We supply a large maker of construction toys, which reopens our prices every year. It wants a building-block coding robot for children from five, sold dressed as a snail, to add to its range.

1. Volume is 15,000 a year. It is a mid-priced toy, and cost weighs heavily.
2. It takes programs from a phone or tablet over Bluetooth Low Energy, turns on the spot, and follows a printed dark track 20 mm wide.
3. It drives at 0.2 to 0.4 m/s on a smooth floor with fresh cells.
4. It notices when it runs squarely into a wall, at a push of 1 N or less.
5. It fits the customer's building system. Blocks sit on a 15 mm grid. Pegs 3 mm high slide into grooves 4.1 mm round behind a 3 mm slot and hold by friction. The snail's face, feelers and shell are blocks that a child can take off and rearrange.
6. The wheels come off and go back on by hand.
7. It fits in a box of 165 x 135 x 150 mm, and weighs no more than 260 g with cells.
8. It runs on 4.5 V from ordinary replaceable cells, for at least an hour of play.
9. It meets EN 62115. The battery cover opens only with a tool, and its fastener stays on the cover.
10. It survives 50 N when pushed against a wall, 50 N from a hand on top, and a wheel twisted by force.
11. Switched off, it stays put on a board tilted 10 degrees.
12. It is used on indoor floors with dust and fluff. No wires show outside.
13. We are a plastics moulder with hand assembly. We have no unscrewing cores for moulded threads, and moulded pieces must leave the tool in the shape in which they are fitted.

# The design

**What the needs come to**

I plan for 230 g, or 2.26 N. With drag at a fifth of the weight, the robot needs 0.45 N to roll. The hard cases come from children: 50 N on the front, 50 N on the roof, and a wheel twisted against a stopped drive.

**Two driven wheels and a glide**

Turning on the spot rules out a steered axle. Four fixed wheels would scrub sideways in every turn. Two wheels driven at different speeds do both jobs, with a third point to stand on. A castor there collects fluff, so I use an acetal dome that slides. It sits 71.7 mm ahead of the axle, under the heavy face. I estimate that just over half the weight rests on the tyres.

**Packing the body on the grid**

The body is 60 x 105 x 37.5 mm, which is 4 x 7 x 2.5 grid steps. Two size-130 motors end to end across it need 2 x (25 + 9.5) = 69 mm, and only 56.4 mm is free between the walls. They therefore lie lengthwise, side by side, above the cells.

The choice of cell is AA or AAA. Crosswise, an AA cell with its spring and the bay's end walls needs 50.5 + 4.2 + 3.6 = 58.3 mm, more than the 56.4 mm free. It also adds about 11.5 g a cell: 230 + 34.5 = 264.5 g, over the limit. Three AAA cells lie crosswise in the floor. The main board passes between the motors on a narrow neck, and the power switch faces the rear notch.

**From motor to wheel**

A lengthwise motor and a crosswise axle call for a right angle. Bevel gears would give one, but they could let the robot roll off a tilted board. A single-start worm has a lead angle of atan(1.57 / (3.14 x 5)) = 5.7 degrees, below the 8.5 degrees of friction at a coefficient of 0.15, so it should lock.

The worm drives 18 teeth, then come 12:24 and 12:28, which makes 84:1. The motor's 10,000 rpm becomes 119 rpm. On a 51 mm tyre that is 0.32 m/s unloaded.

Stall torque at the wheel is 2.5 mN m x 84 x 0.35 x 6/7 = 63 mN m, where 0.35 is my estimate of efficiency and 6/7 what the driver and fuse leave. Rolling takes 0.45 N x 25.5 mm / 2 = 6 mN m a wheel, so speed falls by about a tenth, to 0.29 m/s.

Worm, middle gear and clutch disc are acetal; worm gear and output gear are PA6. Each meshing pair is thus of unlike plastics. The gears turn in a two-piece PA6 case, split through the motor's axis.

**A clutch for small hands**

A locking worm makes a forced wheel dangerous. A 20 N pull at the tyre is 0.51 N m, or 73 N at the output gear's 7 mm pitch radius. On 4 mm wide teeth of module 0.5, with a form factor of 0.33, that is about 110 N/mm², and the teeth strip.

So the output gear runs free on the axle and drives it through eight ridges with 45 degree flanks, pressed into a disc. The spring gives 6.3 N/mm x 2.25 mm = 14 N. At a mean radius of 3.9 mm and a friction of 0.3 it starts to slip at 14 x 3.9 x 1.3/0.7 = 0.1 N m, and at the worm's 0.15 still only at 0.074 N m. Both are above motor stall, and tooth stress stays below 30 N/mm² as the ridges ride over.

**Wheels that come off**

A hub pressed on the axle is cheapest, but no child can remove it. Instead, a slit collet grips the plain 4 mm axle when a winged M8 nut closes its jaws. The hub is pressed on the collet's hexagon. With no unscrewing cores, both threads are cut after moulding.

Should a hand at the roof's edge put all 50 N on one tyre, 16.1 mm outside the bearing, 805 N mm on 6.28 mm³ is 128 N/mm²; even soft low-carbon steel yields only at about 180.

**Feeling the wall and the track**

The bumper slides on two legs that push two switches of 0.15 N. It needs 0.3 N at leg height, and I estimate 0.6 N at its lower edge. The tyres grip with about 0.56 x 2.26 x 0.6 = 0.76 N, and drag takes up to 0.45 N of it, so light switches are essential. A low hit must rely on momentum: 0.23 kg at 0.29 m/s holds 9.7 mJ, and closing the switches takes 0.6 N x 0.5 mm = 0.3 mJ. Long tails guide the legs over about 30 mm, so that a low hit does not cock them.

Four ribs meet the front wall after 1.48 mm, with 0.32 mm of switch travel left, so the 50 N never reaches the switches. Each rib's end averages 1.2 x 11.9 mm; bearing fully, even one alone sees only 3.5 N/mm². Pressed in, the bumper still stands 0.5 mm ahead of the nose.

Two infrared receivers, 12 mm apart with an emitter between them, look down through shades that end 6 mm above the floor. Over a 20 mm track each has 4 mm to the edge.

**Shells and blocks**

At 15,000 a year every plastic piece but the die-cut labels is injection moulded. The shells are ABS with 1.8 mm walls, and 1.2 mm remains behind the grooves. The seam steps down to axle height, so each drive drops in complete with its axle.

For the roof I take a strip as wide as its 56.4 mm span, 1.6 mm thick at the sunk label panel: 50 x 56.4 / 4 = 705 N mm on 24 mm³ is 29 N/mm², against about 40 for ABS. Pads on the gear cases help further.

Most blocks are PA6, which stands repeated sliding. Their pegs are 4.14 mm in a 4.1 mm groove. The arch that forms the snail's shell is moulded already bent, with 13 slits from alternate edges, since we cannot bend it afterwards.

**Cells, board and wires**

The main board carries the radio module for the phone link. Both motors running take about 0.4 A. A stalled motor takes 4.5 V / 7 ohm = 0.64 A, above the 0.5 A at which its resettable fuse starts to trip. On tired cells the fuse alone won't do: below 0.5 A x 7 ohm = 3.5 V it may never trip, and a held wheel could leave the motor heating in a child's hands. So the main board must also measure each motor's current through a small resistor, which isn't in the model yet. A running motor takes about 0.2 A; one that takes over 0.3 A for a second is to be switched off until the child starts the program again. Below 0.3 A x 7 ohm = 2.1 V a stall escapes this too, but it then takes at most 2.1 V x 0.3 A = 0.63 W, less than the 4.5 V x 0.2 A = 0.9 W of a running motor. Motors, switches, fasteners, gear pins, cells and connectors are bought. The battery, motor and sensor plugs have pitches of 2.5, 2 and 1.5 mm, so none fits another kind's socket. No wire crosses a moving joint.

**Assembly and service**

The lower shell takes contacts, glide, sensor board and main board, then the two finished drives and the bumper. The upper shell closes over them with four screws from below. Cells and door follow, then blocks and wheels. The door has two tabs and one captive M2 screw. Four screws open the body for repair.

**Check against the brief**

- 1: the volume suits moulding; cost is not costed, and tools, bought parts and hand assembly must be priced before release.
- 2: turning on the spot is met by the layout; radio and track following are to be tested.
- 3: met by calculation, 0.29 m/s.
- 4: 0.3 to 0.6 N by estimate, to be tested at the lower edge.
- 5: met for the grid and the peg sizes; how firmly the pegs hold is to be tested.
- 6: the winged nuts need no tool; whether a collet tightened by hand carries the 63 mN m of a stalled drive is to be tested.
- 7: met at 147 x 120 x 134 mm; 230 g is an estimate, to be weighed.
- 8: 4.5 V is met; at 0.4 A an hour needs 0.4 Ah, and run time is to be tested.
- 9: the door meets its part; the standard is to be tested once the stall cut-off is in.
- 10: roof, bumper ribs and axle hold by calculation; the rest of the bumper, the front wall, the glide, the bearings, the wheel's plastic pieces and the clutch's slip torque are to be tested.
- 11: to be tested, because grease may lower the worm's friction.
- 12: no wires show; close seams keep most fluff out, but the switch's window is partly open and there are no seals, so this is to be tested.
- 13: met, as the threads are cut and the arch is moulded bent.

I accept some weak spots. The bumper is 70 mm wide, so an obstacle that meets only a tyre or feeler goes unnoticed. Without wheel encoders, distance varies with the cells. A motor left heating in a child's hands I can't accept: before release the stall cut-off must be added to the main board and pass a test with a wheel held, on fresh and on tired cells.

design.py (build123d, millimetres) builds the pieces and their assembly, and ends with product, the parts list, where each made piece names the folder of its shop programs. Its other words: bodies: what moves as one, the first standing still; joins: how the copies of a body hold; joints: a tree, each at 0 in the pose drawn; stops: copies that meet at the end of a range; couples: gears, screws, belts and cables; followers: pushed along until they touch; rolls: how it runs on the floor; springs: their two ends; cables: drawn only; order: each copy with the way it comes from, and how far; show: about six seconds of the product at work; along: threaded on before the wire is fixed; yearly: how many are made in a year; spec: the ratings, loads, sizes and flows of such a product; turn: leaves its place by turning; drives: what moves each axis. Part 1 of 3:

FILE: design.py
"""Building-block coding robot, built as the snail: a two-wheel chassis with slide-in blocks."""
import functools
import math

from build123d import *


SIDES = (1, -1)  # left (+x), right
DRAFT = 0.5
SHUT_OFF = 4  # the lean of an edge on which a mould's halves shut
LEAD_IN = 0.3

# The building system's joint: a peg slides into an undercut groove and holds by friction.
GRID = 15
HALF = GRID / 2
GROOVE_D = 4.1  # takes the system's 4 mm axle
GROOVE_SLOT = 3
GROOVE_CENTRE = 2.35
FLAT_GROOVE = 3.15
GROOVE_MOUTH = 4.2
GROOVE_WALL = 1.2
PEG_D = GROOVE_D + 0.04
PEG_NECK = 2.9
PEG_H = 3
BLOCK_R = 0.4

# Chassis. Its pieces share one datum: the middle of the front wall's lower edge.
CLEARANCE = 8.5
WIDTH, LENGTH, HEIGHT = 4 * GRID, 7 * GRID, 2.5 * GRID
NOTCH_X, NOTCH_Y = 13, 5 * GRID
NOSE_R, TAIL_R, EDGE_R = 2.5, 1, 0.5
WALL = 1.8
INNER_R = WALL / 2
AXLE_Y, AXLE_Z = 5.5 * GRID, 17
SEAM_FRONT_Z, SEAM_RAMP_Y, SEAM_R, SEAM_GAP = 19.5, (36, 47), 20, 0.4
LAND, TAB_H, TAB_PLAY = 1, 2.4, 0.15
SIDE_TABS_Y, END_TABS = (10.6, 90), ((10.5, 0), (18.5, LENGTH))
STATIONS = [HALF + k * GRID for k in range(7)]
SLOT_H = 9.7
FRONT_SLOTS_X = (-1.5 * GRID, -HALF, HALF, 1.5 * GRID)
TOP_GROOVES = {STATIONS[0]: 3, STATIONS[1]: 0, STATIONS[5]: 20, STATIONS[6]: 20}  # y: x of the inner end
BOTTOM_GROOVES = {STATIONS[1]: 20, STATIONS[4]: 20}  # their length
NOSE_GROOVE_X, NOSE_GROOVE_L = GRID, 10  # its length
PANEL_X, PANEL_Y, BADGE_X, BADGE_Y, PANEL_DEPTH = 28.4, (33, 71), 20.3, (46, 62), 0.2
CHEEK_Y, CHEEK_Z, CHEEK_DEPTH, CHEEK_LINE = (4, 15, 18.6), (12.7, 14), 2, 0.7
AXLE_BOSS_D, AXLE_BOSS_X = 10, 32

# Thread-forming screws and their posts
SCREW_D, SCREW_HEAD_D, SCREW_HEAD_H = 2.2, 4.2, 1.8
SHORT_SCREW, LONG_SCREW = 6.5, 9.5
PILOT_D, SCREW_HOLE_D, COUNTERBORE_D = 1.8, 2.4, 4.8
BOSS_D, POST_D, POST_SEAT = 4.4, 7.2, 2
FRONT_POST, REAR_POST, REAR_POST_Z = (14.5, 23.8), (20.5, 95.6), 24

# Battery bay for three AAA cells (IEC LR03)
CELL_D, CELL_L, CELL_PITCH, CELL_Z = 10.3, 44.3, 10.7, 6.9
BAY_Y, BAY_X, BAY_HALF, BAY_H = 3 * GRID, 24.3, 16.1, 12.4
BAY_TOP, BAY_END, BAY_SIDE = 14, 1.8, 2
CELLS_Y = [BAY_Y + k * CELL_PITCH for k in (-1, 0, 1)]
DOOR_T, DOOR_LEDGE, DOOR_PLAY = 1.5, 0.7, 0.2
DOOR_TAB_X, DOOR_TAB_W, DOOR_TAB_Z, DOOR_TAB_L = 7, 7, (1.9, 3), 1.2
DOOR_SCREW_Y, EAR_D, EAR_H, EAR_ROOF = 66.5, 7, 3.2, 4.6
DOOR_SCREW, DOOR_SCREW_NECK, DOOR_PITCH = (2, 8), (1.4, 5), 0.4  # M2, captive: its 3 mm of thread leave the insert with 0.6 of float to spare
DOOR_BOSS_D, DOOR_BOSS_H, DOOR_POCKET_D, DOOR_BOSS_PLAY = 5.6, 6.8, 2.6, 0.5  # the freed thread lies in this boss
INSERT_D, INSERT_L, INSERT_HOLE = 3, 4, 5.5  # heat-set insert M2
INSERT_TIE_W = 4  # joins the insert's boss to the bay's wall
STRIP_T, STRIP_R, TONGUE_W, TONGUE_Z = 0.15, 0.6, 3.6, 3.9
CLIP_GRIP, CLIP_BACK, PILOT_HOLE_D = 0.1, 2.8, 1.2
CONTACT_FACE = BAY_X + CLIP_GRIP - STRIP_T
CELL_SIDES = (1, -1, 1)  # where each cell's plus end lies
COIL_D, COIL_WIRE, COIL_TURNS, COIL_FREE, COIL_FITTED = 3.8, 0.4, 4, 7, 2 * CONTACT_FACE - CELL_L  # at each minus end: 3 to 5 N on cells of 43.3 to 44.5
GUARD_GAP, GUARD_PROUD = 4, 0.55  # two ribs at each plus end pass only the cell's pip, 3.8 across and 0.8 high
PLUS_WINDOW, MINUS_WINDOW = (3, TONGUE_W + 0.2), (COIL_FREE + 0.6, COIL_D + 0.5)
MARK_X, MARK, MARK_DEPTH = 11, (4, 1), 0.3
RIBBON_W, RIBBON_T, RIBBON_R = 6, 0.1, 3

# Bumper
BUMPER_X, BUMPER_Y, BUMPER_Z = 35, (-11.9, 3.6), (4.9, 20.8)
BUMPER_BOW, BUMPER_CORNER, BUMPER_TAIL, BUMPER_EDGE = 80, 4.5, 2.8, 2.4
BUMPER_GAP, BUMPER_SIDE_GAP, BUMPER_T, BUMPER_TRAVEL = 2.2, 1.6, 2, 1.5
LEG_X, LEG_W, LEG_PLAY, LEG_R = 18.5, 8.5, 0.25, 1.2
LEG_END, LEG_PAD_Z, RIB, LIP_H = 13.8, 24, 1.2, 6
HOOK_Y, HOOK_W, HOOK_Z, RAMP = (1.9, 3.4), 4, 15.5, 0.7
BED_PITCH, BED_END, LEG_BED = 5.8, 12.6, BUMPER_Z[1] - BUMPER_T - 0.15
STOPS_X = (8, LEG_X + BED_PITCH / 2)  # the outer stop ribs lie beyond the buttons' knobs, and take a hit at a corner
TAIL_X, TAIL_Y, GUIDE_Y = (23, 25.8), (10, 32), 30.5  # each leg runs on beside its button, so that it is guided over 30 mm

# Skid and glide
LUG_X, LUG_AT, LUG_D = (4.5, 7.5), (-3.7, -0.5), 7.2
SKID_T, SKID_Y = 2.2, (5.5, 17)
GLIDE_Y, GLIDE_R = 10.8, 5
SKID_PIN, SKID_PIN_D = (5.5, 9), 2

# Gear train: worm 1:18, then 12:24 and 12:28, 84:1 in all
MODULE, PRESSURE, SHIFT, BACKLASH = 0.5, 20, 0.3, 0.1
WORM_WHEEL_Z, PINION_Z, MIDDLE_Z, OUTPUT_Z = 18, 12, 24, 28
WORM_D, WORM_L, WORM_ROOT_W, WORM_BORE = 5, 7, 0.4, 1.95  # pressed on flush with the shaft's end
WORM_LEAD, WORM_TIP_D, WORM_ROOT_D = math.pi * MODULE, WORM_D + 2 * MODULE, WORM_D - 2.5 * MODULE
RATIO = WORM_WHEEL_Z * MIDDLE_Z * OUTPUT_Z / PINION_Z**2
WORM_GEAR_AT, OUTPUT_AT = Vector(68, 19.5), Vector(AXLE_Y, AXLE_Z)  # y, z
FIRST_CENTRES, SECOND_CENTRES = MODULE * (PINION_Z + MIDDLE_Z) / 2, MODULE * (PINION_Z + OUTPUT_Z) / 2
SPAN = OUTPUT_AT - WORM_GEAR_AT
SPREAD = math.degrees(math.acos((FIRST_CENTRES**2 + SPAN.length**2 - SECOND_CENTRES**2) / (2 * FIRST_CENTRES * SPAN.length)))
MIDDLE_AT = WORM_GEAR_AT + SPAN.normalized().rotate(Axis.Z, -SPREAD) * FIRST_CENTRES
PIN_D, PIN_L, WORM_PIN_L, PIN_END, GEAR_BORE = 2, 12, 14, 27.1, 2.15  # ISO 2338
FACE_W, MIDDLE_W, OUTPUT_W, END_PLAY = 3, 2.2, 4, 0.15
THRUST_PAD, PIN_PAD_D, AXLE_PAD_D = 0.4, 3.8, 5.8  # each gated face runs on a pad, which keeps its gate's vestige off the wall

# Slip clutch: a spring presses the output gear's ridges into a disc on the axle. They ride over at about 0.1 N m
CLUTCH_D, CLUTCH_PLAY, OUTPUT_WEB = 9.4, 0.15, 1.15
RIDGES, RIDGE_H, RIDGE_TOP, RIDGE_FLANK, RIDGE_FROM = 8, 0.5, 0.3, 45, 3
CLUTCH_SPRING_D, CLUTCH_WIRE, CLUTCH_TURNS, CLUTCH_FREE = 5.8, 0.7, 2.5, 7.2  # the axle guides it

# Gear case and 130-size motor
CASE_X, CASE_SPLIT, CASE_WALL, CRADLE_X = (15, 25.4), 17.7, 1.1, (11.7, 21.8)
PIN_PAD = 0.6  # lengthens the middle pin's seat in the cover
PIN_TIE_W = 3.6  # joins the boss of the worm gear's pin to the cover's bulge
GEARS_X, OUTPUT_X = (CASE_X[0] + CASE_WALL + pad + END_PLAY for pad in (THRUST_PAD, PIN_PAD))
GEARS_W = CASE_X[1] - CASE_WALL - END_PLAY - GEARS_X
MIDDLE_L = GEARS_X + GEARS_W - THRUST_PAD - OUTPUT_X
CLUTCH_W = OUTPUT_X + OUTPUT_W - OUTPUT_WEB - GEARS_X
MOTOR_W, MOTOR_H, MOTOR_L, MOTOR_NOSE, MOTOR_TAIL, MOTOR_SHAFT = 20, 15, 25, (6, 1.6), (10, 2), (2, 9.5)
MOTOR_Y, MOTOR_Z, MOTOR_TAG_X, MOTOR_TAG_L = 61.3, WORM_GEAR_AT.Y + (WORM_D + MODULE * WORM_WHEEL_Z) / 2, 4, 1.2
CASE_TOP, CASE_FOOT = MOTOR_Z + MOTOR_H / 2 + CASE_WALL, FLAT_GROOVE + GROOVE_WALL
CASE_OUTLINE = [(MOTOR_Y, CASE_TOP), (MOTOR_Y, 17.6), (69.3, CASE_FOOT), (78, CASE_FOOT), (91.5, 11.5), (91.5, 22.5), (72.9, CASE_TOP)]
WORM_ROOM_Z = MOTOR_Z - WORM_TIP_D / 2 - 0.5
CASE_SCREWS = [(CASE_X[1] - CASE_WALL, 76, 27.6), (CASE_SPLIT, 42, BAY_TOP + BOSS_D / 2)]  # x where the bosses meet, y, z
CASE_PADS = ((WORM_GEAR_AT.X, 0), (CASE_SCREWS[1][1], 0.25))  # y, play: one holds the case down, the other only stops the motor's cradle
BEARING_D, BEARING_BORE, PIN_BOSS_X, INNER_BOSS_X, SPRING_ROOM_D = 7, 4.15, 28, 12, 7
FINS_Y, FIN_PLAY = [y + k * 1.7 for y, k in zip(CELLS_Y, (1, 1, -1))], 0.15  # one over each battery contact's tongue

# Axle and wheel; the wheel's pieces are measured from the tyre's middle plane.
AXLE_D, AXLE_X, COLLAR_D, COLLAR_X = 4, (12.2, 61.3), 6.4, (25.8, 26.9)
AXLE_STOP_X = AXLE_X[0] - END_PLAY  # the floor of the inner bearing, which takes a push on the wheel
CLUTCH_FITTED = COLLAR_X[0] - OUTPUT_X - OUTPUT_W
TRACK = 96.2
TYRE_D, TYRE_W, RIM_D = 51, 18.2, 30
TYRE_WALL, TREAD_DEPTH, TREAD_BLOCKS = 2.6, 1, 27
STRETCH = 0.025  # of a tyre on its seat
TREAD_RIB, TREAD_ZIGZAG, TREAD_GAP = 5.4, 1.4, 1.2
RIM_W, RIM_T, RIM_LIP, RIM_RIDGE = 16.6, 1.8, 1, 1
WEB_Z = RIM_T - RIM_W / 2  # its outer face
HUB_BOSS_D, HUB_BOSS_Z, HUB_BORE = 14.4, -12.6, 9  # the bore clears the M8 thread (ISO 273); the hexagon centres the hub
COLLET_HEX, COLLET_PRESS, COLLET_HEAD_Z, COLLET_STEM_D = 10, 0.09, (-14, -9), 6.6
THREAD_D, THREAD_PITCH, THREAD_Z, TAP_DRILL, TAP_DEPTH, DRILL_DEPTH = 8, 1.25, (-7, 1), 6.8, 8.8, 11
CONE_D, CONE_Z, COLLET_SLIT, COLLET_SLIT_Z = (6.3, 5.4), (10, 13.6), 1, 7
TAKE_UP = 1.2  # the nut tightens on the jaws alone, and has a turn left before it meets the hub's web
NUT_D, NUT_SPAN, WING_R, WING_T, WING_DROP = (14.4, 11.2), (6.2, 13.9), 11, 3, 1.6
NUT_SKIRT_Z, NUT_SLEEVE_D, NUT_BACK, NUT_CONE_Z, NUT_SQUEEZE = 4.2, 11.4, WEB_Z + TAKE_UP, 10.6, 0.04

# Boards
VOLTS = 4.5
BOARD_Z, BOARD_T = 16.6, 1.6
BOARD_STEPS = [(7.2, 3), (27.3, 14.5), (5.5, 33), (11.2, 63), (0, 72.6)]  # half width, from this y on
BOARD_SCREW = (8, 66.3)
POSTS = ((FRONT_POST, BOARD_Z), (REAR_POST, REAR_POST_Z))  # the front pair carries the main board
SENSOR_Z, SENSOR_T = 3.6, 1.2
SENSOR_STEPS = [(14.2, 13.8), (9.8, 19.4), (0, 26.2)]
SENSOR_SCREW, OPTICS_Y, OPTICS_PITCH, OPTIC_D, COLLAR_DROP = (10.8, 16.6), 22, 6, 3, 2.5
BUTTON_Y, BUTTON_BODY, BUTTON_AXIS, BUTTON_KNOB, BUTTON_STROKE = 15.7, (7.2, 3.6, 7.2), 4, (3.5, 2.1), 2
BUTTON_PRELOAD = LEG_END + BUTTON_KNOB[1] - BUTTON_Y  # the buttons' own springs hold the bumper out against its hooks
SWITCH_BODY, SWITCH_KNOB, SWITCH_TRAVEL = (9, 5, 4.6), (2, 4.6, 2), 2
SWITCH_Y, SWITCH_WINDOW = BOARD_STEPS[-1][1] - SWITCH_BODY[1] / 2, (-3, 9.5)
WINDOW_TOP = BOARD_Z + BOARD_T + SWITCH_BODY[2] - 0.8
BATTERY_PITCH, POWER_PITCH, SIGNAL_PITCH, WIRE_D = 2.5, 2, 1.5, 0.9  # JST EH, PH and ZH, so that no lead fits another kind's socket; 28 AWG
BATTERY_SOCKET, POWER_SOCKET, SIGNAL_SOCKET, PLUG_PROUD = (7.5, 3.8, 6), (5.9, 4.5, 6), (7.5, 3.5, 4.5), 2
MOTOR_SOCKET_AT, BATTERY_SOCKET_AT, SENSOR_SOCKET_AT = (18.5, 29.6), (0, 58.5), (-10.4, 17.2)
SENSOR_WIRES_Y = 15.6

# Decoration
MOUTH_T, LABEL_T = 2, 0.1
MOUTH_LABEL = (2 * GRID - 0.2, GRID - 0.2, 0.5)
PLATE_T = 5
NOSE_Y, NOSE_FOOT, NOSE_TIP, NOSE_T, NOSE_BEND = 20, 7.5, 29.9, 1.7, 4.5
EYE_X, EYE_Y = 1.5 * GRID, STATIONS[1]
EYE_D, EYE_TYRE_W, EYE_WHEEL_D, EYE_WHEEL_W, EYE_FLANGE, EYE_LABEL_D = 32.4, 8.4, 22.6, 11, 1.4, 17.6
EYE_PROUD = 0.5
EYE_SEAT_D = 21
ADAPTER_W, ADAPTER_T = 5.5, 1.7
SPIGOT_D, SPIGOT_L, SPIGOT_FLATS = 3.6, 7, 3
ANTENNA_D, ANTENNA_L, ANTENNA_EDGE = 5.8, 64, 0.35
WEDGE_ANGLE, WEDGE_R = 15, 21.7
SIDE_GROOVE_L = HALF + PEG_D / 2 + 0.05
CORE_WALL, CORE_SLOT, CORE_PIN_D, CORE_PIN_AT, PEG_CORE_D = 1.5, 2.4, 2.2, 4.9, 1.6
HOLDER_CORE = [(4.4, 4.4), (10.6, 4.4), (11.8, 6.4), (6.4, 11.8), (4.4, 10.6)]  # y, z
WEDGE_CORES, CROSS_CORE_PITCH = ((4.8, 5), (-4.8, 2.4)), 9.5  # y and depth
INRADIUS = HALF * math.tan(math.radians(30))
ARCH_STRAIGHT, ARCH_SLOPE, ARCH_H, ARCH_T = 20, 60, 5.3, 1.5
ARCH_R = (WIDTH / 2 - ARCH_STRAIGHT * math.cos(math.radians(ARCH_SLOPE))) / math.sin(math.radians(ARCH_SLOPE))
ARCH_SLITS, ARCH_PITCH, ARCH_SLIT, ARCH_GAPE = 13, 4.9, 1.1, 3  # the slits gape outward by so many degrees a side

LOW = (Align.CENTER, Align.CENTER, Align.MIN)
HIGH = (Align.CENTER, Align.CENTER, Align.MAX)


# ---------------------------------------------------------------- shared features
def level(z):
    return Plane.XY.offset(z)


def patch(u, v):
    """A rectangle between two pairs of limits."""
    with BuildSketch() as sketch:
        with Locations((sum(u) / 2, sum(v) / 2)):
            Rectangle(abs(u[1] - u[0]), abs(v[1] - v[0]))
    return sketch.sketch


def disc(d, at=(0, 0)):
    with BuildSketch() as sketch:
        with Locations(tuple(at)):
            Circle(d / 2)
    return sketch.sketch


def hexagon(across_flats, at=(0, 0)):
    with BuildSketch() as sketch:
        with Locations(at):
            RegularPolygon(across_flats / 2, 6, major_radius=False)
    return sketch.sketch


def about(centre, width):
    return centre - width / 2, centre + width / 2


def outline(points, radii=None):
    """A polygon; radii rounds the corners of these numbers."""
    with BuildSketch() as sketch:
        with BuildLine():
            Polyline(*points, close=True)
        make_face()
        for k, radius in (radii or {}).items():
            fillet(sketch.vertices().sort_by_distance((*points[k], 0))[0], radius)
    face = sketch.face()
    return Sketch([face if face.normal_at().Z > 0 else -face])


def turned(points, radii=None):
    """A section of (radius, z), ready to revolve about z."""
    return Plane.XZ * outline(points, radii)


def prism(section, plane, start, end, taper=DRAFT, true_at=None):
    """The section on this plane from start to end; it narrows toward end by the draft, and has its size at start or at true_at."""
    face = (plane.offset(start) * section).face()
    way = plane.z_dir * math.copysign(1, end - start)
    with BuildPart() as part:
        extrude(face, amount=abs(end - start), dir=way)
        if taper:
            walls = part.faces().filter_by(lambda f: abs(f.normal_at().dot(way)) < 0.5)
            draft(walls, Plane(plane.offset(start if true_at is None else true_at).origin, z_dir=way), taper)
    return part.part


def upright(section, start, end, taper=DRAFT):
    return prism(section, Plane.XY, start, end, taper)


def sideways(section, start, end, taper=DRAFT):
    return prism(section, Plane.YZ, start, end, taper)


def pilot_hole(depth):
    """A cored hole for a thread-forming screw, down from z = 0, with its lead-in."""
    r = PILOT_D / 2
    with BuildPart() as hole:
        revolve(turned([(0, 0), (r + LEAD_IN, 0), (r, -LEAD_IN), (r - depth * math.tan(math.radians(DRAFT)), -depth), (0, -depth)]), Axis.Z)
    return hole.part


@functools.cache
def groove_section(flat=False):
    """The system's groove, below a face at v = 0."""
    with BuildSketch() as section:
        with Locations((0, -GROOVE_CENTRE)):
            Circle(GROOVE_D / 2)
        with Locations((0, -0.5)):
            Rectangle(GROOVE_SLOT, 3)
        if flat:
            Rectangle(GRID, 2 * FLAT_GROOVE, mode=Mode.INTERSECT)
    return section.sketch


def groove(start, along, out, length, flat=True):
    """A groove from a point of a face, along that face; out is the face's normal."""
    plane = Plane(start, x_dir=Vector(out).cross(Vector(along)), z_dir=along)
    return prism(groove_section(flat), plane, 0, length, 0)


def slot(at, out, z, up):
    """An upright groove in a wall, open at the height z; it has its size where a peg sits."""
    plane = Plane((*at, z), x_dir=Vector(*out).cross(Vector(0, 0, up)), z_dir=(0, 0, up))
    return prism(groove_section(True), plane, 1, -SLOT_H, true_at=-HALF)


def through_groove(middle, out, flat):
    """A groove along x through a block: parallel where the peg sits, drafted toward both ends."""
    plane, seat = Plane(middle, x_dir=Vector(out).cross(Vector(1, 0, 0)), z_dir=(1, 0, 0)), PEG_D / 2 + 0.2
    return [prism(groove_section(flat), plane, -seat, seat, 0), *(prism(groove_section(flat), plane, s * seat, s * (HALF + 1), -DRAFT) for s in SIDES)]


@functools.cache
def peg():
    """The system's square peg, standing on z = 0."""
    with BuildSketch(Plane.XZ) as flank:
        with Locations((0, GROOVE_CENTRE)):
            Circle(PEG_D / 2)
        Rectangle(PEG_NECK, GROOVE_CENTRE, align=(Align.CENTER, Align.MIN))
        Rectangle(GRID, 2 * PEG_H, mode=Mode.INTERSECT)
    with BuildPart() as part:
        extrude(flank.sketch, amount=PEG_D, both=True)
        extrude(flank.sketch.rotate(Axis.Z, 90), amount=PEG_D, both=True, mode=Mode.INTERSECT)
    return part.part


# ---------------------------------------------------------------- chassis
@functools.cache
def plan(inset=0.0):
    """The chassis' U, so far inside its outer face."""
    x, n = WIDTH / 2 - inset, NOTCH_X + inset
    half = [(x, inset), (x, LENGTH - inset), (n, LENGTH - inset), (n, NOTCH_Y - inset)]
    least = INNER_R + 0.4 if inset >= WALL else 0.6
    nose, tail = max(NOSE_R - inset, least), max(TAIL_R - inset, least)
    return outline(half + [(-u, v) for u, v in half[::-1]], dict(enumerate([nose, tail, tail, TAIL_R, TAIL_R, tail, tail, nose])))


def shell_room(rim, floor):
    """The hollow of a shell, rounded where the walls meet its floor or ceiling."""
    with BuildPart() as room:
        add(upright(plan(WALL), rim, floor))
        fillet(room.edges().group_by(Axis.Z)[0 if floor < rim else -1], INNER_R)
    return room.part


def below_seam(lift=0.0, reach=WIDTH):
    """All that lies under the seam, raised by lift."""
    front, rear = SEAM_FRONT_Z + lift, AXLE_Z + lift
    side = [(-reach, front), (SEAM_RAMP_Y[0], front), (SEAM_RAMP_Y[1], rear), (LENGTH + reach, rear), (LENGTH + reach, -reach), (-reach, -reach)]
    return sideways(outline(side, {1: SEAM_R, 2: SEAM_R}), -reach, reach, 0)


HOUSING_W, HOUSING_DEPTH, HOUSING_END = GROOVE_D + 2.8, FLAT_GROOVE + GROOVE_WALL, WIDTH / 2 - 3.8
UPPER_SLOTS = [((x, 0), (0, -1)) for x in FRONT_SLOTS_X] + [((s * WIDTH / 2, y), (s, 0)) for s in SIDES for y in TOP_GROOVES]
UPPER_SLOTS += [((s * EYE_X, LENGTH), (0, 1)) for s in SIDES] + [((0, NOTCH_Y), (0, 1))]
LOWER_SLOTS = [((s * WIDTH / 2, y), (s, 0)) for s in SIDES for y in STATIONS]


def slot_housing(at, out):
    """The plan of the wall's bulge behind an upright slot."""
    return Pos(*at) * patch((-HOUSING_DEPTH - 0.1, -1.2), about(0, HOUSING_W)).rotate(Axis.Z, math.degrees(math.atan2(out[1], out[0])))


def cross_groove(y, inner, z, up):
    """A groove across the top or bottom to the left side, with the open mouth at which a peg goes in."""
    with BuildPart() as tool:
        add(groove((inner, y, z), (1, 0, 0), (0, 0, up), WIDTH / 2 + 1 - inner))
        add(upright(patch((WIDTH / 2 - FLAT_GROOVE - 0.1, WIDTH / 2 + 1), about(y, GROOVE_MOUTH)), z - up * FLAT_GROOVE, z + up, 0))
    return tool.part


def mirrored(features):
    """Features of the left side, with their twins on the right."""
    return [*features, *(feature.mirror(Plane.YZ) for feature in features)]


def axle_boss():
    return sideways(disc(AXLE_BOSS_D, OUTPUT_AT), WIDTH / 2 - 0.5, AXLE_BOSS_X, 0)


def leg_window(bottom, top):
    return upright(patch(about(LEG_X, LEG_W + 2 * LEG_PLAY), (-1, WALL + 0.5)), bottom, top, 0)


def gateway(x, z, y):
    """An opening along y that has its width at the top and widens downward, so that the steel which forms it shuts on a slope."""
    flare = (z[1] - z[0]) * math.tan(math.radians(SHUT_OFF))
    return prism(outline([(x[0] - flare, z[0]), (x[1] + flare, z[0]), (x[1], z[1]), (x[0], z[1])]), Plane.XZ, -y[0], -y[1], 0)


def switch_window(end=NOTCH_Y + 1):  # for the power switch and its lamp
    return gateway(SWITCH_WINDOW, (AXLE_Z, WINDOW_TOP), (NOTCH_Y - 3, end))


@functools.cache
def make_upper_shell():
    ceiling, under = HEIGHT - WALL, HEIGHT - HOUSING_DEPTH
    sunk, bosses = ceiling + 0.4, ((FRONT_POST, BOARD_Z + BOARD_T), (REAR_POST, REAR_POST_Z))
    with BuildPart() as shell:
        add(upright(plan(), AXLE_Z, HEIGHT))
        fillet(shell.edges().group_by(Axis.Z)[-1], EDGE_R)
        add(shell_room(AXLE_Z, ceiling), mode=Mode.SUBTRACT)
        add(mirrored([axle_boss()]))
        add(below_seam(SEAM_GAP), mode=Mode.SUBTRACT)
        # Walls behind the slots and under the grooves
        add([upright(slot_housing(at, out), sunk, HEIGHT - SLOT_H - GROOVE_WALL) for at, out in UPPER_SLOTS])
        for y, inner in TOP_GROOVES.items():
            housing = upright(patch((inner - GROOVE_WALL if inner else -HOUSING_END, HOUSING_END), about(y, HOUSING_W - 0.4)), sunk, under)
            add(mirrored([housing]) if inner else housing)
        # Screw bosses, the rib that guides each bumper leg's tail and two pads on each gear case
        add(mirrored([
            *(upright(disc(BOSS_D + 0.3, at), sunk, foot) for at, foot in bosses),
            upright(patch((TAIL_X[0], WIDTH / 2 - RIB), about(GUIDE_Y, RIB + 0.2)), sunk, BUMPER_Z[1] + LEG_PLAY),
            *(upright(patch(about(CASE_SPLIT, 2 * RIB), about(y, 2 * RIB)), sunk, CASE_TOP + play, 0) for y, play in CASE_PADS)]))
        add(mirrored([
            *(Pos(*at, foot) * Rot(180, 0, 0) * pilot_hole(under - foot) for at, foot in bosses),
            leg_window(AXLE_Z, BUMPER_Z[1] + LEG_PLAY),
            sideways(disc(BEARING_D + 0.1, OUTPUT_AT), INNER_BOSS_X, WIDTH, 0)]), mode=Mode.SUBTRACT)
        add(switch_window(), mode=Mode.SUBTRACT)
        add([slot(at, out, HEIGHT, 1) for at, out in UPPER_SLOTS], mode=Mode.SUBTRACT)
        add(mirrored([cross_groove(y, inner, HEIGHT, 1) for y, inner in TOP_GROOVES.items()]), mode=Mode.SUBTRACT)
        # Sunk label panel round the maker's badge
        with BuildSketch(level(HEIGHT)):
            add(patch(about(0, 2 * PANEL_X), PANEL_Y))
            add(patch(about(0, 2 * BADGE_X), BADGE_Y), mode=Mode.SUBTRACT)
        extrude(amount=-PANEL_DEPTH, mode=Mode.SUBTRACT)
    return shell.part


def door_plan(play):
    """The battery door with the ear for its screw."""
    with BuildSketch() as sketch:
        with Locations((0, BAY_Y)):
            RectangleRounded(2 * (BAY_X + DOOR_LEDGE + play), 2 * (BAY_HALF + DOOR_LEDGE + play), 0.6 + play)
        add(ear_plan(play))
    return sketch.sketch


def ear_plan(play):
    with BuildSketch() as sketch:
        add(disc(EAR_D + 2 * play, (0, DOOR_SCREW_Y)))
        add(patch(about(0, EAR_D + 2 * play), (BAY_Y + BAY_HALF - play, DOOR_SCREW_Y)))
    return sketch.sketch


def bay_room():
    """What the battery bay and its door take out of the lower shell."""
    with BuildPart() as room:
        add(upright(patch(about(0, 2 * BAY_X + 0.2), about(BAY_Y, 2 * BAY_HALF + 0.2)), 0, BAY_H))
        add(upright(door_plan(DOOR_PLAY), 0, DOOR_T, 0))
        add(upright(ear_plan(DOOR_PLAY), 0, EAR_H, 0))
        add(upright(disc(DOOR_BOSS_D + 2 * DOOR_BOSS_PLAY, (0, DOOR_SCREW_Y)), EAR_H, DOOR_BOSS_H))
        for s in SIDES:
            add(upright(patch(about(s * DOOR_TAB_X, DOOR_TAB_W + 2 * DOOR_PLAY), (BAY_Y - BAY_HALF - BAY_SIDE - 0.15, BAY_Y)), 0, DOOR_TAB_Z[1] + 0.6, 0))
    return room.part


def optics_shade():
    """The plan of the collars that keep stray light from the track sensor."""
    with BuildSketch() as shade:
        with Locations((0, OPTICS_Y)):
            SlotCenterToCenter(2 * OPTICS_PITCH, OPTICS_PITCH)
    return shade.sketch


@functools.cache
def make_lower_shell():
    rim, sunk = SEAM_FRONT_Z + SEAM_GAP, WALL - 0.5
    with BuildPart() as shell:
        add(upright(plan(), rim, 0))
        fillet(shell.edges().group_by(Axis.Z)[0], EDGE_R)
        add(shell_room(rim, WALL), mode=Mode.SUBTRACT)
        add(mirrored([axle_boss()]))
        # The rim follows the seam. Its inner land leaves a shadow gap, and ribs rise past it to locate the upper shell.
        reach = WALL + RIB + 0.3
        ribs = [patch((WIDTH / 2 - reach, WIDTH / 2 - RIB), about(y, RIB + 0.3)) for y in SIDE_TABS_Y]
        ribs += [patch(about(x, RIB + 0.3), (abs(y - RIB), abs(y - reach))) for x, y in END_TABS]
        add(mirrored([upright(rib, sunk, rim + TAB_H) for rib in ribs]))
        add(below_seam() + [upright(plan(inset), 0, HEIGHT, 0) & below_seam(lift) for inset, lift in ((WALL - LAND, SEAM_GAP), (WALL + TAB_PLAY, TAB_H))], mode=Mode.INTERSECT)
        # Walls behind the slots, the grooves and the cheeks' lines
        add([upright(slot_housing(at, out), sunk, SLOT_H + GROOVE_WALL) for at, out in LOWER_SLOTS])
        add(mirrored([
            *(upright(patch((inner - 2.5, HOUSING_END), about(y, HOUSING_W - 0.4)), sunk, HOUSING_DEPTH) for y, inner in BOTTOM_GROOVES.items()),
            upright(patch(about(NOSE_GROOVE_X, HOUSING_W - 0.4), (1.2, NOSE_GROOVE_L + GROOVE_WALL)), sunk, HOUSING_DEPTH),
            upright(patch((WIDTH / 2 - CHEEK_DEPTH - RIB - 0.1, WIDTH / 2 - 1.2), (CHEEK_Y[1] - RIB, CHEEK_Y[2] + RIB)), sunk, CHEEK_Z[1] + RIB)]))
        # Battery bay, the boss for the door's insert, the track sensor's collars and boss
        add([upright(patch(about(0, 2 * (BAY_X + BAY_END + 0.1)), about(BAY_Y, 2 * (BAY_HALF + BAY_SIDE + 0.1))), sunk, BAY_TOP),
             upright(ear_plan(DOOR_PLAY + RIB), sunk, EAR_ROOF),
             upright(disc(DOOR_BOSS_D + 2 * (DOOR_BOSS_PLAY + RIB), (0, DOOR_SCREW_Y)), EAR_H, DOOR_BOSS_H + EAR_ROOF - EAR_H),
             upright(disc(EAR_D, (0, DOOR_SCREW_Y)), DOOR_BOSS_H, DOOR_BOSS_H + INSERT_HOLE + RIB),
             upright(patch(about(0, INSERT_TIE_W), (BAY_Y + BAY_HALF + 1, DOOR_SCREW_Y)), DOOR_BOSS_H, DOOR_BOSS_H + INSERT_HOLE + RIB),
             upright(optics_shade(), -COLLAR_DROP, SENSOR_Z, 0),
             upright(disc(BOSS_D, SENSOR_SCREW), -COLLAR_DROP, SENSOR_Z, 0)])
        # The bay's end walls taper toward the top, so that each contact's clip grips with the end of its back and its bends stay free
        outer = BAY_X + BAY_END
        taper = outline([(outer - LEAD_IN, BAY_TOP), (outer + CLIP_GRIP / 2, BAY_TOP - CLIP_BACK), (outer + CLIP_GRIP / 2, BAY_TOP)])
        add(mirrored([prism(taper, Plane.XZ, *about(-BAY_Y, 2 * (BAY_HALF + BAY_SIDE + 1)), 0)]), mode=Mode.SUBTRACT)
        # Ribs that carry the bumper's legs
        add(mirrored([upright(patch(about(LEG_X + k * BED_PITCH / 2, RIB + 0.2), (1.2, BED_END)), sunk, LEG_BED) for k in SIDES]))
        # Posts for the shells' screws and the main board's, all but the rear pair tied to a wall
        add(mirrored([
            *(upright(disc(POST_D + 0.2, at), sunk, top) for at, top in POSTS),
            upright(patch(about(FRONT_POST[0], POST_D - 0.6), (FRONT_POST[1], BAY_Y - BAY_HALF - 1)), sunk, BAY_TOP - 0.5),
            upright(disc(BOSS_D + 0.3, BOARD_SCREW), sunk, BOARD_Z),
            upright(patch(about(BOARD_SCREW[0], 2.4), (BAY_Y + BAY_HALF + 1, BOARD_SCREW[1])), sunk, BAY_TOP - 0.5),
            upright(patch((EAR_D / 2 + 1, BOARD_SCREW[0]), about(BOARD_SCREW[1], 2.4)), sunk, EAR_ROOF - 0.5, 0)]))
        add(mirrored([
            *(upright(disc(COUNTERBORE_D + 0.2, at), 0, top - POST_SEAT) for at, top in POSTS),
            *(upright(disc(SCREW_HOLE_D, at), top - POST_SEAT, top, 0) for at, top in POSTS),
            Pos(*BOARD_SCREW, BOARD_Z) * pilot_hole(BOARD_Z - 3),
            upright(disc(SKID_PIN_D + 0.1, SKID_PIN), 0, WALL, 0),
            leg_window(LEG_BED, HEIGHT),
            sideways(disc(BEARING_D + 0.1, OUTPUT_AT) + patch(about(AXLE_Y, BEARING_D + 0.1), (AXLE_Z, HEIGHT)), INNER_BOSS_X, WIDTH, 0)]), mode=Mode.SUBTRACT)
        add([bay_room(),
             *(upright(disc(OPTIC_D + 1.1, (k * OPTICS_PITCH, OPTICS_Y)), -COLLAR_DROP, SENSOR_Z, 0) for k in (-1, 0, 1)),
             Pos(*SENSOR_SCREW, SENSOR_Z) * pilot_hole(SENSOR_Z + COLLAR_DROP),
             upright(disc(SCREW_HOLE_D, (0, GLIDE_Y)), 0, WALL, 0),
             upright(disc(INSERT_D - 0.04, (0, DOOR_SCREW_Y)), DOOR_BOSS_H, DOOR_BOSS_H + INSERT_HOLE, 0)], mode=Mode.SUBTRACT)
        # Ribs between the cells; for each cell the guards at its plus end, a window for each contact and the polarity marks
        add(mirrored([upright(patch((RIBBON_W / 2 + 1, BAY_X - 2 * PLUS_WINDOW[0]), about(BAY_Y + k * CELL_PITCH / 2, RIB)), BAY_H + 0.5, BAY_H - 2, 0) for k in SIDES]))
        for s, y in zip(CELL_SIDES, CELLS_Y):
            guard_x = (s * (CONTACT_FACE - GUARD_PROUD), s * (BAY_X + 0.5))
            add([prism(patch(guard_x, about(y + k * (GUARD_GAP + RIB) / 2, RIB)), Plane.XY, BAY_H + 0.5, TONGUE_Z, true_at=CELL_Z) for k in SIDES])
            add([upright(patch((end * (BAY_X - length), end * BAY_X), about(y, width)), BAY_H - 0.5, BAY_TOP, 0) for end, (length, width) in ((s, PLUS_WINDOW), (-s, MINUS_WINDOW))], mode=Mode.SUBTRACT)
            with BuildSketch(level(BAY_H)):
                with Locations((MARK_X, y), (-MARK_X, y)):
                    Rectangle(*MARK)
                with Locations((s * MARK_X, y)):
                    Rectangle(*MARK, rotation=90)
            extrude(amount=MARK_DEPTH, mode=Mode.SUBTRACT)
        # Slots, grooves, and the stepped line round each cheek
        add([slot(at, out, 0, -1) for at, out in LOWER_SLOTS], mode=Mode.SUBTRACT)
        add(mirrored([
            *(cross_groove(y, inner, 0, -1) for y, inner in BOTTOM_GROOVES.items()),
            groove((NOSE_GROOVE_X, NOSE_GROOVE_L, 0), (0, -1, 0), (0, 0, -1), NOSE_GROOVE_L + 1),
            prism(patch((WIDTH / 2 - CHEEK_DEPTH, WIDTH), CHEEK_Y[1:]), Plane.XY, -1, CHEEK_Z[1], true_at=CHEEK_Z[1]),
            sideways(patch(CHEEK_Y[:2], CHEEK_Z), WIDTH, WIDTH / 2 - CHEEK_LINE, 0)]), mode=Mode.SUBTRACT)
    return shell.part


@functools.cache
def make_battery_door(tapped=True):
    front = BAY_Y - BAY_HALF
    with BuildPart() as door:
        extrude(door_plan(0), amount=DOOR_T)
        extrude(ear_plan(0), amount=EAR_H)
        add(upright(disc(DOOR_BOSS_D, (0, DOOR_SCREW_Y)), EAR_H, DOOR_BOSS_H, 2))
        add(upright(disc(DOOR_POCKET_D, (0, DOOR_SCREW_Y)), DOOR_BOSS_H, EAR_H), mode=Mode.SUBTRACT)
        for s in SIDES:
            tip = front - BAY_SIDE - DOOR_TAB_L
            tab = [(front + 1, DOOR_T), (front, DOOR_TAB_Z[1]), (tip, DOOR_TAB_Z[1]), (tip, DOOR_TAB_Z[0] + LEAD_IN), (tip + LEAD_IN, DOOR_TAB_Z[0]), (front - DOOR_LEDGE, DOOR_TAB_Z[0]), (front - DOOR_LEDGE, DOOR_T)]
            add(sideways(outline(tab), *about(s * DOOR_TAB_X, DOOR_TAB_W), 0))
        with Locations(Plane((0, DOOR_SCREW_Y, 0), z_dir=(0, 0, -1))):
            CounterBoreHole((DOOR_SCREW[0] if tapped else DOOR_SCREW[0] - DOOR_PITCH) / 2, COUNTERBORE_D / 2 - 0.2, SCREW_HEAD_H)
    return door.part


def bumper_plan(inset=0.0):
    with BuildSketch() as sketch:
        with Locations((0, BUMPER_Y[0] + BUMPER_BOW)):
            Circle(BUMPER_BOW - inset)
        add(patch(about(0, 2 * (BUMPER_X - inset)), (BUMPER_Y[0] - 1, BUMPER_Y[1] - inset)), mode=Mode.INTERSECT)
        fillet(sketch.vertices().sort_by(Axis.Y)[:2], BUMPER_CORNER - inset)
        fillet(sketch.vertices().sort_by(Axis.Y)[-2:], BUMPER_TAIL - inset)
    return sketch.sketch


def bumper_throat(bottom, top, end):
    """The room between the bumper's two ends, whose inner edges lean."""
    width = WIDTH + 2 * (BUMPER_SIDE_GAP + (BUMPER_Z[1] - top) * math.tan(math.radians(SHUT_OFF)))
    return gateway(about(0, width), (bottom, top), (NOSE_R + 0.5 - BUMPER_GAP, end))


@functools.cache
def make_bumper():
    bottom, top = BUMPER_Z
    under = top - BUMPER_T
    with BuildPart() as bar:
        add(upright(bumper_plan(), bottom, top))
        fillet(bar.edges().group_by(Axis.Z)[-1], BUMPER_EDGE)
        add(upright(bumper_plan(WALL), bottom, under), mode=Mode.SUBTRACT)
        with BuildSketch(mode=Mode.PRIVATE) as chassis:
            with Locations((0, GRID - BUMPER_GAP)):
                RectangleRounded(WIDTH + 2 * BUMPER_SIDE_GAP, 2 * GRID, NOSE_R + 0.5)
        add(upright(patch(about(0, WIDTH - 2 * NOSE_R), (-BUMPER_GAP - RIB - 0.1, -BUMPER_GAP)), under, under - LIP_H))  # a lip that stiffens the bar
        add([upright(chassis.sketch, bottom, top + 1, 0), bumper_throat(bottom, top, GRID)], mode=Mode.SUBTRACT)
        # The leg, blended into the bar
        inner, outer = about(LEG_X, LEG_W)
        root = [(outer + 2 * LEG_R, -BUMPER_GAP - 1), (outer + 2 * LEG_R, -BUMPER_GAP), (outer, -BUMPER_GAP)]
        tail = [(outer, TAIL_Y[0]), (TAIL_X[1], TAIL_Y[0]), (TAIL_X[1], TAIL_Y[1]), (TAIL_X[0], TAIL_Y[1]), (TAIL_X[0], LEG_END), (inner, LEG_END)]
        leg = outline(root + tail + [(2 * LEG_X - x, y) for x, y in root[::-1]], {2: LEG_R, 3: LEG_R / 2, 4: LEG_R, 9: LEG_R})
        hook = [(HOOK_Y[0], under), (HOOK_Y[0], HOOK_Z + RAMP), (HOOK_Y[0] + RAMP, HOOK_Z), (HOOK_Y[1] - 0.05, HOOK_Z), (HOOK_Y[1], under)]
        bow = {x: BUMPER_Y[0] + BUMPER_BOW - math.sqrt(BUMPER_BOW**2 - x**2) for x in STOPS_X}
        add(mirrored([
            upright(leg, under, top, 0),
            sideways(outline(hook), *about(LEG_X, HOOK_W), 0),
            upright(patch((LEG_X - HOOK_W / 2 - 0.5, TAIL_X[1] - 0.6), (LEG_END - BUMPER_T, LEG_END)), top, LEG_PAD_Z),
            upright(patch((TAIL_X[0] + 0.4, TAIL_X[1] - 0.8), (LEG_END - 1, GUIDE_Y - 2 * BUMPER_TRAVEL)), top, LEG_PAD_Z - 0.5),
            *(upright(patch(about(x, RIB + 0.1), (y + RIB, -BUMPER_TRAVEL + 0.02)), under, bottom + 2) for x, y in bow.items())]))
        # As the bumper drops in, a ramp under each leg's end pushes the button back
        add(mirrored([sideways(outline([(LEG_END - RAMP, under), (LEG_END, under), (LEG_END, under + RAMP)]), inner, LEG_X + HOOK_W / 2, 0)]), mode=Mode.SUBTRACT)
    return bar.part


@functools.cache
def make_skid():
    with BuildPart() as skid:
        with BuildSketch(mode=Mode.PRIVATE) as arm:
            add(disc(LUG_D, LUG_AT))
            add(patch((LUG_AT[0], SKID_Y[1]), (-SKID_T, 0)))
            fillet(arm.vertices().sort_by_distance((LUG_AT[0] + LUG_D / 2, -SKID_T, 0))[0], 2)
            add(disc(GROOVE_D, LUG_AT), mode=Mode.SUBTRACT)
        for s in SIDES:
            add(sideways(arm.sketch, s * LUG_X[0], s * LUG_X[1], 0))
        fillet([edge for face in skid.faces().filter_by(Axis.X) for edge in face.outer_wire().edges()], BLOCK_R)
        extrude(patch(about(0, 2 * LUG_X[1]), SKID_Y), amount=-SKID_T)
        add(upright(disc(BOSS_D + 0.1, (0, GLIDE_Y)), 0, -SKID_T, 0), mode=Mode.SUBTRACT)
        with Locations(*[(s * SKID_PIN[0], SKID_PIN[1]) for s in SIDES]):  # locating pins
            Cylinder(SKID_PIN_D / 2, WALL - 0.2, align=LOW)
        chamfer(skid.edges().group_by(Axis.Z)[-1], LEAD_IN)
    return skid.part


@functools.cache
def make_glide():
    """A dome on z = 0."""
    rim = CLEARANCE - SKID_T
    with BuildPart() as glide:
        revolve(turned([(0, 0), (GLIDE_R, 0), (GLIDE_R, rim), (0, rim)], {1: GLIDE_R - 0.01}), Axis.Z)
        revolve(turned([(BOSS_D / 2, 2.6), (GLIDE_R - 1.7, 2.9), (GLIDE_R - 1.3, 4.2), (GLIDE_R - 1.2, rim), (BOSS_D / 2, rim)]), Axis.Z, mode=Mode.SUBTRACT)
        add(upright(disc(BOSS_D), 2, CLEARANCE - 0.1, 0))
        add(Pos(0, 0, CLEARANCE - 0.1) * pilot_hole(CLEARANCE - 2.1), mode=Mode.SUBTRACT)
    return glide.part


# ---------------------------------------------------------------- battery contacts
CLIP_IN, CLIP_OUT = BAY_X + CLIP_GRIP, BAY_X + BAY_END - CLIP_GRIP
CLIP_TOP = BAY_TOP + STRIP_R


def contact_path():
    """The strip's middle line in x and z: the corners from the clip's back over the wall to the tongue, which lies flat on the wall."""
    t = STRIP_T / 2
    return [(CLIP_OUT + t, BAY_TOP - CLIP_BACK), (CLIP_OUT + t, CLIP_TOP + t), (CLIP_IN - t, CLIP_TOP + t), (CLIP_IN - t, TONGUE_Z)]


def strip_section():
    """The strip's section, square at both ends."""
    path = [Vector(*p) for p in contact_path()]
    ways = [(b - a).normalized() for a, b in zip(path, path[1:])]
    normals = [w.rotate(Axis.Z, 90) for w in ways]
    mitres = [normals[0], *((a + b) / (1 + a.dot(b)) for a, b in zip(normals, normals[1:])), normals[-1]]
    points, radii = [], {}
    for side in SIDES:
        for k in list(range(len(path)))[::side]:
            if 0 < k < len(path) - 1:
                radii[len(points)] = STRIP_R + STRIP_T * (side * ways[k - 1].cross(ways[k]).Z < 0)
            points.append(tuple(path[k] + mitres[k] * side * STRIP_T / 2)[:2])
    return outline(points, radii)


@functools.cache
def make_end_contact():
    with BuildPart() as strip:
        extrude(Plane.XZ * strip_section(), amount=TONGUE_W / 2, both=True)
        add(sideways(disc(PILOT_HOLE_D, (0, BAY_TOP - CLIP_BACK / 2)), CLIP_OUT - 0.5, CLIP_OUT + 1, 0), mode=Mode.SUBTRACT)
    return strip.part


@functools.cache
def make_bridge_contact():
    with BuildPart() as strip:
        extrude(Plane.XZ * strip_section(), amount=(CELL_PITCH + TONGUE_W) / 2, both=True)
        add(upright(patch((0, (CLIP_IN + CLIP_OUT) / 2), about(0, CELL_PITCH - TONGUE_W)), 0, HEIGHT, 0), mode=Mode.SUBTRACT)
        add(sideways(disc(PILOT_HOLE_D, (0, BAY_TOP - CLIP_BACK / 2)), CLIP_OUT - 0.5, CLIP_OUT + 1, 0), mode=Mode.SUBTRACT)
    return strip.part


def coil(d, wire, length):
    with BuildPart() as spring:
        Cylinder(d / 2, length, align=LOW)
        Hole(d / 2 - wire)
    return spring.part


@functools.cache
def make_cell_spring():
    return coil(COIL_D, COIL_WIRE, COIL_FITTED)


# ---------------------------------------------------------------- drive
def gear_section(teeth, shift=0.0):
    """Involute teeth with round roots, the first on +x."""
    pitch, alpha = MODULE * teeth / 2, math.radians(PRESSURE)
    base, tip, root = pitch * math.cos(alpha), pitch + MODULE * (1 + shift), pitch - MODULE * (1.25 - shift)
    thick = MODULE * (math.pi / 2 + 2 * shift * math.tan(alpha)) - BACKLASH / 2

    def flank(r, tooth, side):
        roll = math.acos(min(base / r, 1))
        half = thick / (2 * pitch) + math.tan(alpha) - alpha - math.tan(roll) + roll
        return Vector(r, 0).rotate(Axis.Z, 360 * tooth / teeth + side * math.degrees(half))

    foot = root + 0.3 * MODULE
    start = max(base, foot)
    radii = [start, 0.55 * start + 0.45 * tip, tip]
    with BuildSketch() as section:
        with BuildLine():
            for k in range(teeth):
                for side in SIDES:
                    ThreePointArc(*[flank(r, k, side) for r in radii])
                    if foot < base:
                        Line(flank(foot, k, side), flank(base, k, side))
                RadiusArc(flank(tip, k, -1), flank(tip, k, 1), -tip)
                ThreePointArc(flank(foot, k, 1), flank(root, k + 0.5, 0), flank(foot, k + 1, -1))
        make_face()
    return section.sketch


def bore(d, start, end):
    """A through bore along z with a lead-in at each end."""
    r = d / 2
    with BuildPart() as hole:
        revolve(turned([(0, start), (r + LEAD_IN, start), (r, start + LEAD_IN), (r, end - LEAD_IN), (r + LEAD_IN, end), (0, end)]), Axis.Z)
    return hole.part


@functools.cache
def make_worm_gear():
    with BuildPart() as gear:
        add(upright(gear_section(WORM_WHEEL_Z), 0, FACE_W, 0))
        add(upright(gear_section(PINION_Z, SHIFT), FACE_W, GEARS_W, 0))
        add(bore(GEAR_BORE, 0, GEARS_W), mode=Mode.SUBTRACT)
    return gear.part


@functools.cache
def make_middle_gear():
    with BuildPart() as gear:
        add(upright(gear_section(PINION_Z, SHIFT), 0, MIDDLE_L - MIDDLE_W, 0))
        add(upright(gear_section(MIDDLE_Z, -SHIFT), MIDDLE_L - MIDDLE_W, MIDDLE_L, 0))
        add(bore(GEAR_BORE, 0, MIDDLE_L), mode=Mode.SUBTRACT)
    return gear.part


def clutch_ridges(z, play=0.0):
    """Radial ridges that hang from the height z; with play, the grooves that take them."""
    tip = RIDGE_TOP / 2 + play
    root = tip + RIDGE_H / math.tan(math.radians(RIDGE_FLANK))
    ridge = sideways(outline([(-root, z), (-tip, z - RIDGE_H), (tip, z - RIDGE_H), (root, z)]), RIDGE_FROM - 5 * play, CLUTCH_D / 2 + 0.5, 0)
    return [Rot(0, 0, 360 * k / RIDGES) * ridge for k in range(RIDGES)]

@functools.cache
def make_output_gear():
    """A cup that runs on the clutch disc and on the axle, and slides outward against the spring when the ridges ride over."""
    floor = OUTPUT_W - OUTPUT_WEB
    with BuildPart() as gear:
        add(upright(gear_section(OUTPUT_Z, -SHIFT), 0, OUTPUT_W, 0))
        add(bore(CLUTCH_D + CLUTCH_PLAY, 0, OUTPUT_W) & upright(disc(2 * CLUTCH_D), 0, floor, 0), mode=Mode.SUBTRACT)
        add(clutch_ridges(floor))
        add(bore(BEARING_BORE, floor, OUTPUT_W), mode=Mode.SUBTRACT)
    return gear.part


@functools.cache
def make_clutch_disc():
    """Pressed on the axle's knurl."""
    with BuildPart() as clutch:
        Cylinder(CLUTCH_D / 2, CLUTCH_W, align=LOW)
        add(clutch_ridges(CLUTCH_W, 0.02), mode=Mode.SUBTRACT)
        add(bore(AXLE_D - 0.06, 0, CLUTCH_W), mode=Mode.SUBTRACT)
    return clutch.part


@functools.cache
def make_clutch_spring():
    return coil(CLUTCH_SPRING_D, CLUTCH_WIRE, CLUTCH_FITTED)


@functools.cache
def make_worm():
    """One right-hand start; at z = 0 the groove lies on +x."""
    root, over = WORM_ROOT_D / 2, WORM_TIP_D / 2 + 0.1
    flare = WORM_ROOT_W / 2 + (over - root) * math.tan(math.radians(PRESSURE))
    with BuildPart() as turn:
        sweep(turned([(root, -WORM_ROOT_W / 2), (over, -flare), (over, flare), (root, WORM_ROOT_W / 2)]), Edge.make_helix(WORM_LEAD, WORM_LEAD, WORM_D / 2), is_frenet=True)
    with BuildPart() as worm:
        Cylinder(WORM_TIP_D / 2, WORM_L, align=LOW, rotation=(0, 0, 45))
        chamfer(worm.edges().filter_by(GeomType.CIRCLE), LEAD_IN)
        for k in range(-1, math.ceil(WORM_L / WORM_LEAD) + 1):
            add(Pos(0, 0, k * WORM_LEAD) * turn.part, mode=Mode.SUBTRACT)
        Cylinder(WORM_BORE / 2, WORM_L, align=LOW, mode=Mode.SUBTRACT)
    return worm.part


def case_plan(inset=0.0):
    """The gear case's side view."""
    with BuildSketch() as sketch:
        add(outline(CASE_OUTLINE, {k: 3 for k in range(2, len(CASE_OUTLINE))}))
        if inset:
            offset(amount=-inset, kind=Kind.INTERSECTION)
    return sketch.sketch


def cradle(start, end):
    """The frame that holds the motor by its flats and its two end bosses."""
    rear = MOTOR_Y - MOTOR_L
    with BuildPart() as frame:
        add(sideways(patch((rear - CASE_WALL, MOTOR_Y + CASE_WALL), about(MOTOR_Z, MOTOR_H + 2 * CASE_WALL)), start, end))
        add(sideways(disc(BOSS_D, CASE_SCREWS[1][1:]), start, end))
        add(sideways(patch((rear - 0.05, MOTOR_Y), about(MOTOR_Z, MOTOR_H)), start, end, -DRAFT), mode=Mode.SUBTRACT)
    return frame.part


def motor_seats():
    with BuildPart() as seats:
        with Locations(Plane((CASE_SPLIT, MOTOR_Y - 1, MOTOR_Z), z_dir=(0, 1, 0))):
            Cylinder(MOTOR_NOSE[0] / 2 + 0.02, CASE_WALL + 1.2, align=LOW)
            Cylinder(MOTOR_TAIL[0] / 2 + 0.02, MOTOR_L + 2, align=HIGH)
    return seats.part


def along_x(x, at):
    """A place on the line through (y, z), with its z along the chassis' x."""
    return Location(Plane((x, *tuple(at)[:2]), x_dir=(0, 1, 0), z_dir=(1, 0, 0)))


@functools.cache
def make_left_gear_case():
    """The outer half, which carries the gear pins, the clutch spring's room and the axle's outer bearing; its fins hold the battery contacts down."""
    floor, thrust = CASE_X[1] - CASE_WALL, COLLAR_X[1] + END_PLAY
    with BuildPart() as case:
        add(sideways(case_plan(), CASE_SPLIT, CASE_X[1]))
        add(sideways(case_plan(CASE_WALL), CASE_SPLIT, floor), mode=Mode.SUBTRACT)
        add(cradle(CASE_SPLIT, CRADLE_X[1]))
        fin_z = (CLIP_TOP + STRIP_T + FIN_PLAY, MOTOR_Z - MOTOR_H / 2 - 0.4)
        add([prism(patch(about(y, RIB), fin_z), Plane.YZ, CASE_SPLIT, CLIP_OUT - FIN_PLAY, true_at=CLIP_IN) for y in FINS_Y])
        add(motor_seats(), mode=Mode.SUBTRACT)
        add(prism(disc(BEARING_D, OUTPUT_AT), Plane.YZ, floor, AXLE_BOSS_X, true_at=WIDTH / 2))
        add(sideways(disc(SPRING_ROOM_D + 2 * CASE_WALL, OUTPUT_AT), floor, PIN_BOSS_X))
        add([sideways(disc(SPRING_ROOM_D, OUTPUT_AT), floor, thrust), along_x(0, OUTPUT_AT) * bore(BEARING_BORE, thrust, AXLE_BOSS_X)], mode=Mode.SUBTRACT)
        add(sideways(disc(PIN_PAD_D, MIDDLE_AT), floor, floor - THRUST_PAD))
        for at, mouth in ((WORM_GEAR_AT, floor), (MIDDLE_AT, floor - THRUST_PAD)):
            add(sideways(disc(BOSS_D, at), floor, PIN_BOSS_X))
            r = PIN_D / 2 - 0.02
            revolve(along_x(0, at) * turned([(0, mouth), (r + LEAD_IN, mouth), (r, mouth + LEAD_IN), (r, PIN_END), (0, PIN_END)]), Axis((0, *tuple(at)[:2]), (1, 0, 0)), mode=Mode.SUBTRACT)
        add([sideways(disc(SCREW_HOLE_D, at), CASE_SPLIT, CASE_X[1], 0) for _, *at in CASE_SCREWS], mode=Mode.SUBTRACT)
    return case.part


@functools.cache
def make_left_gear_cover():
    """The inner half, with a bulge for the worm and the axle's blind inner bearing, which lies between the shells like the outer one."""
    floor, bulge_end = CASE_X[0] + CASE_WALL, CASE_OUTLINE[-1][0] - 0.1
    with BuildPart() as cover:
        add(sideways(case_plan(), CASE_SPLIT, CASE_X[0]))
        add(sideways(patch((MOTOR_Y + 0.5, bulge_end), (WORM_ROOM_Z - CASE_WALL, CASE_TOP - 0.5)), CASE_X[0], CRADLE_X[0]))
        add(sideways(case_plan(CASE_WALL), CASE_SPLIT, floor), mode=Mode.SUBTRACT)
        add(cradle(CASE_SPLIT, CRADLE_X[0]))
        add(sideways(patch((MOTOR_Y + CASE_WALL, bulge_end - CASE_WALL), (WORM_ROOM_Z, CASE_TOP - CASE_WALL - 0.5)), CASE_SPLIT, CRADLE_X[0] + CASE_WALL), mode=Mode.SUBTRACT)
        add(motor_seats(), mode=Mode.SUBTRACT)
        add(sideways(disc(BOSS_D, CASE_SCREWS[0][1:]), CASE_X[0], CASE_SCREWS[0][0]))
        for (meet, *at), depth in zip(CASE_SCREWS, (CASE_SCREWS[0][0] - floor, CASE_SPLIT - CRADLE_X[0])):
            add(along_x(meet, at) * pilot_hole(depth), mode=Mode.SUBTRACT)
        add(prism(disc(BEARING_D, OUTPUT_AT), Plane.YZ, CASE_X[0], AXLE_STOP_X - CASE_WALL, true_at=NOTCH_X + WALL))
        add([sideways(disc(d, at), floor, floor + THRUST_PAD) for d, at in ((PIN_PAD_D, WORM_GEAR_AT), (AXLE_PAD_D, OUTPUT_AT))])
        # The worm gear's pin ends in a blind boss, which is tied to the bulge; the shells' wall shuts in the other.
        add([sideways(disc(BOSS_D, WORM_GEAR_AT), CASE_X[0], INNER_BOSS_X), sideways(disc(BOSS_D, MIDDLE_AT), floor, floor + PIN_PAD)])
        add(sideways(patch(about(WORM_GEAR_AT.X, PIN_TIE_W), (WORM_GEAR_AT.Y, WORM_ROOM_Z - CASE_WALL / 2)), CASE_X[0], INNER_BOSS_X))
        pin_r = PIN_D / 2 + 0.05
        for at, r, mouth, end in ((WORM_GEAR_AT, pin_r, floor + THRUST_PAD, PIN_END - WORM_PIN_L - 0.1), (MIDDLE_AT, pin_r, floor + PIN_PAD, CASE_X[0]),
                                  (OUTPUT_AT, BEARING_BORE / 2, floor + THRUST_PAD, AXLE_STOP_X)):
            revolve(along_x(0, at) * turned([(0, mouth), (r + LEAD_IN, mouth), (r, mouth - LEAD_IN), (r, end), (0, end)]), Axis((0, *tuple(at)[:2]), (1, 0, 0)), mode=Mode.SUBTRACT)
    return cover.part


@functools.cache
def make_right_gear_case():
    left = make_left_gear_case()
    with BuildPart() as case:
        mirror(left, Plane.YZ)
    return case.part


@functools.cache
def make_right_gear_cover():
    left = make_left_gear_cover()
    with BuildPart() as cover:
        mirror(left, Plane.YZ)
    return cover.part


def axle_section():
    """Radius and z, from the inner end; the clutch disc's seat is knurled, and the collar takes the clutch spring and a pull on the wheel, the inner end a push."""
    r, length = AXLE_D / 2, AXLE_X[1] - AXLE_X[0]
    low, high = (x - AXLE_X[0] for x in COLLAR_X)
    return [(0, 0), (r - LEAD_IN, 0), (r, LEAD_IN), (r, low), (COLLAR_D / 2 - 0.2, low), (COLLAR_D / 2, low + 0.2), (COLLAR_D / 2, high - 0.2), (COLLAR_D / 2 - 0.2, high), (r, high), (r, length - LEAD_IN), (r - LEAD_IN, length), (0, length)]


@functools.cache
def make_axle():
    with BuildPart() as axle:
        revolve(turned(axle_section()), Axis.Z)
    return axle.part


# ---------------------------------------------------------------- wheel
BEAD_Z = TYRE_W / 2 - TYRE_WALL
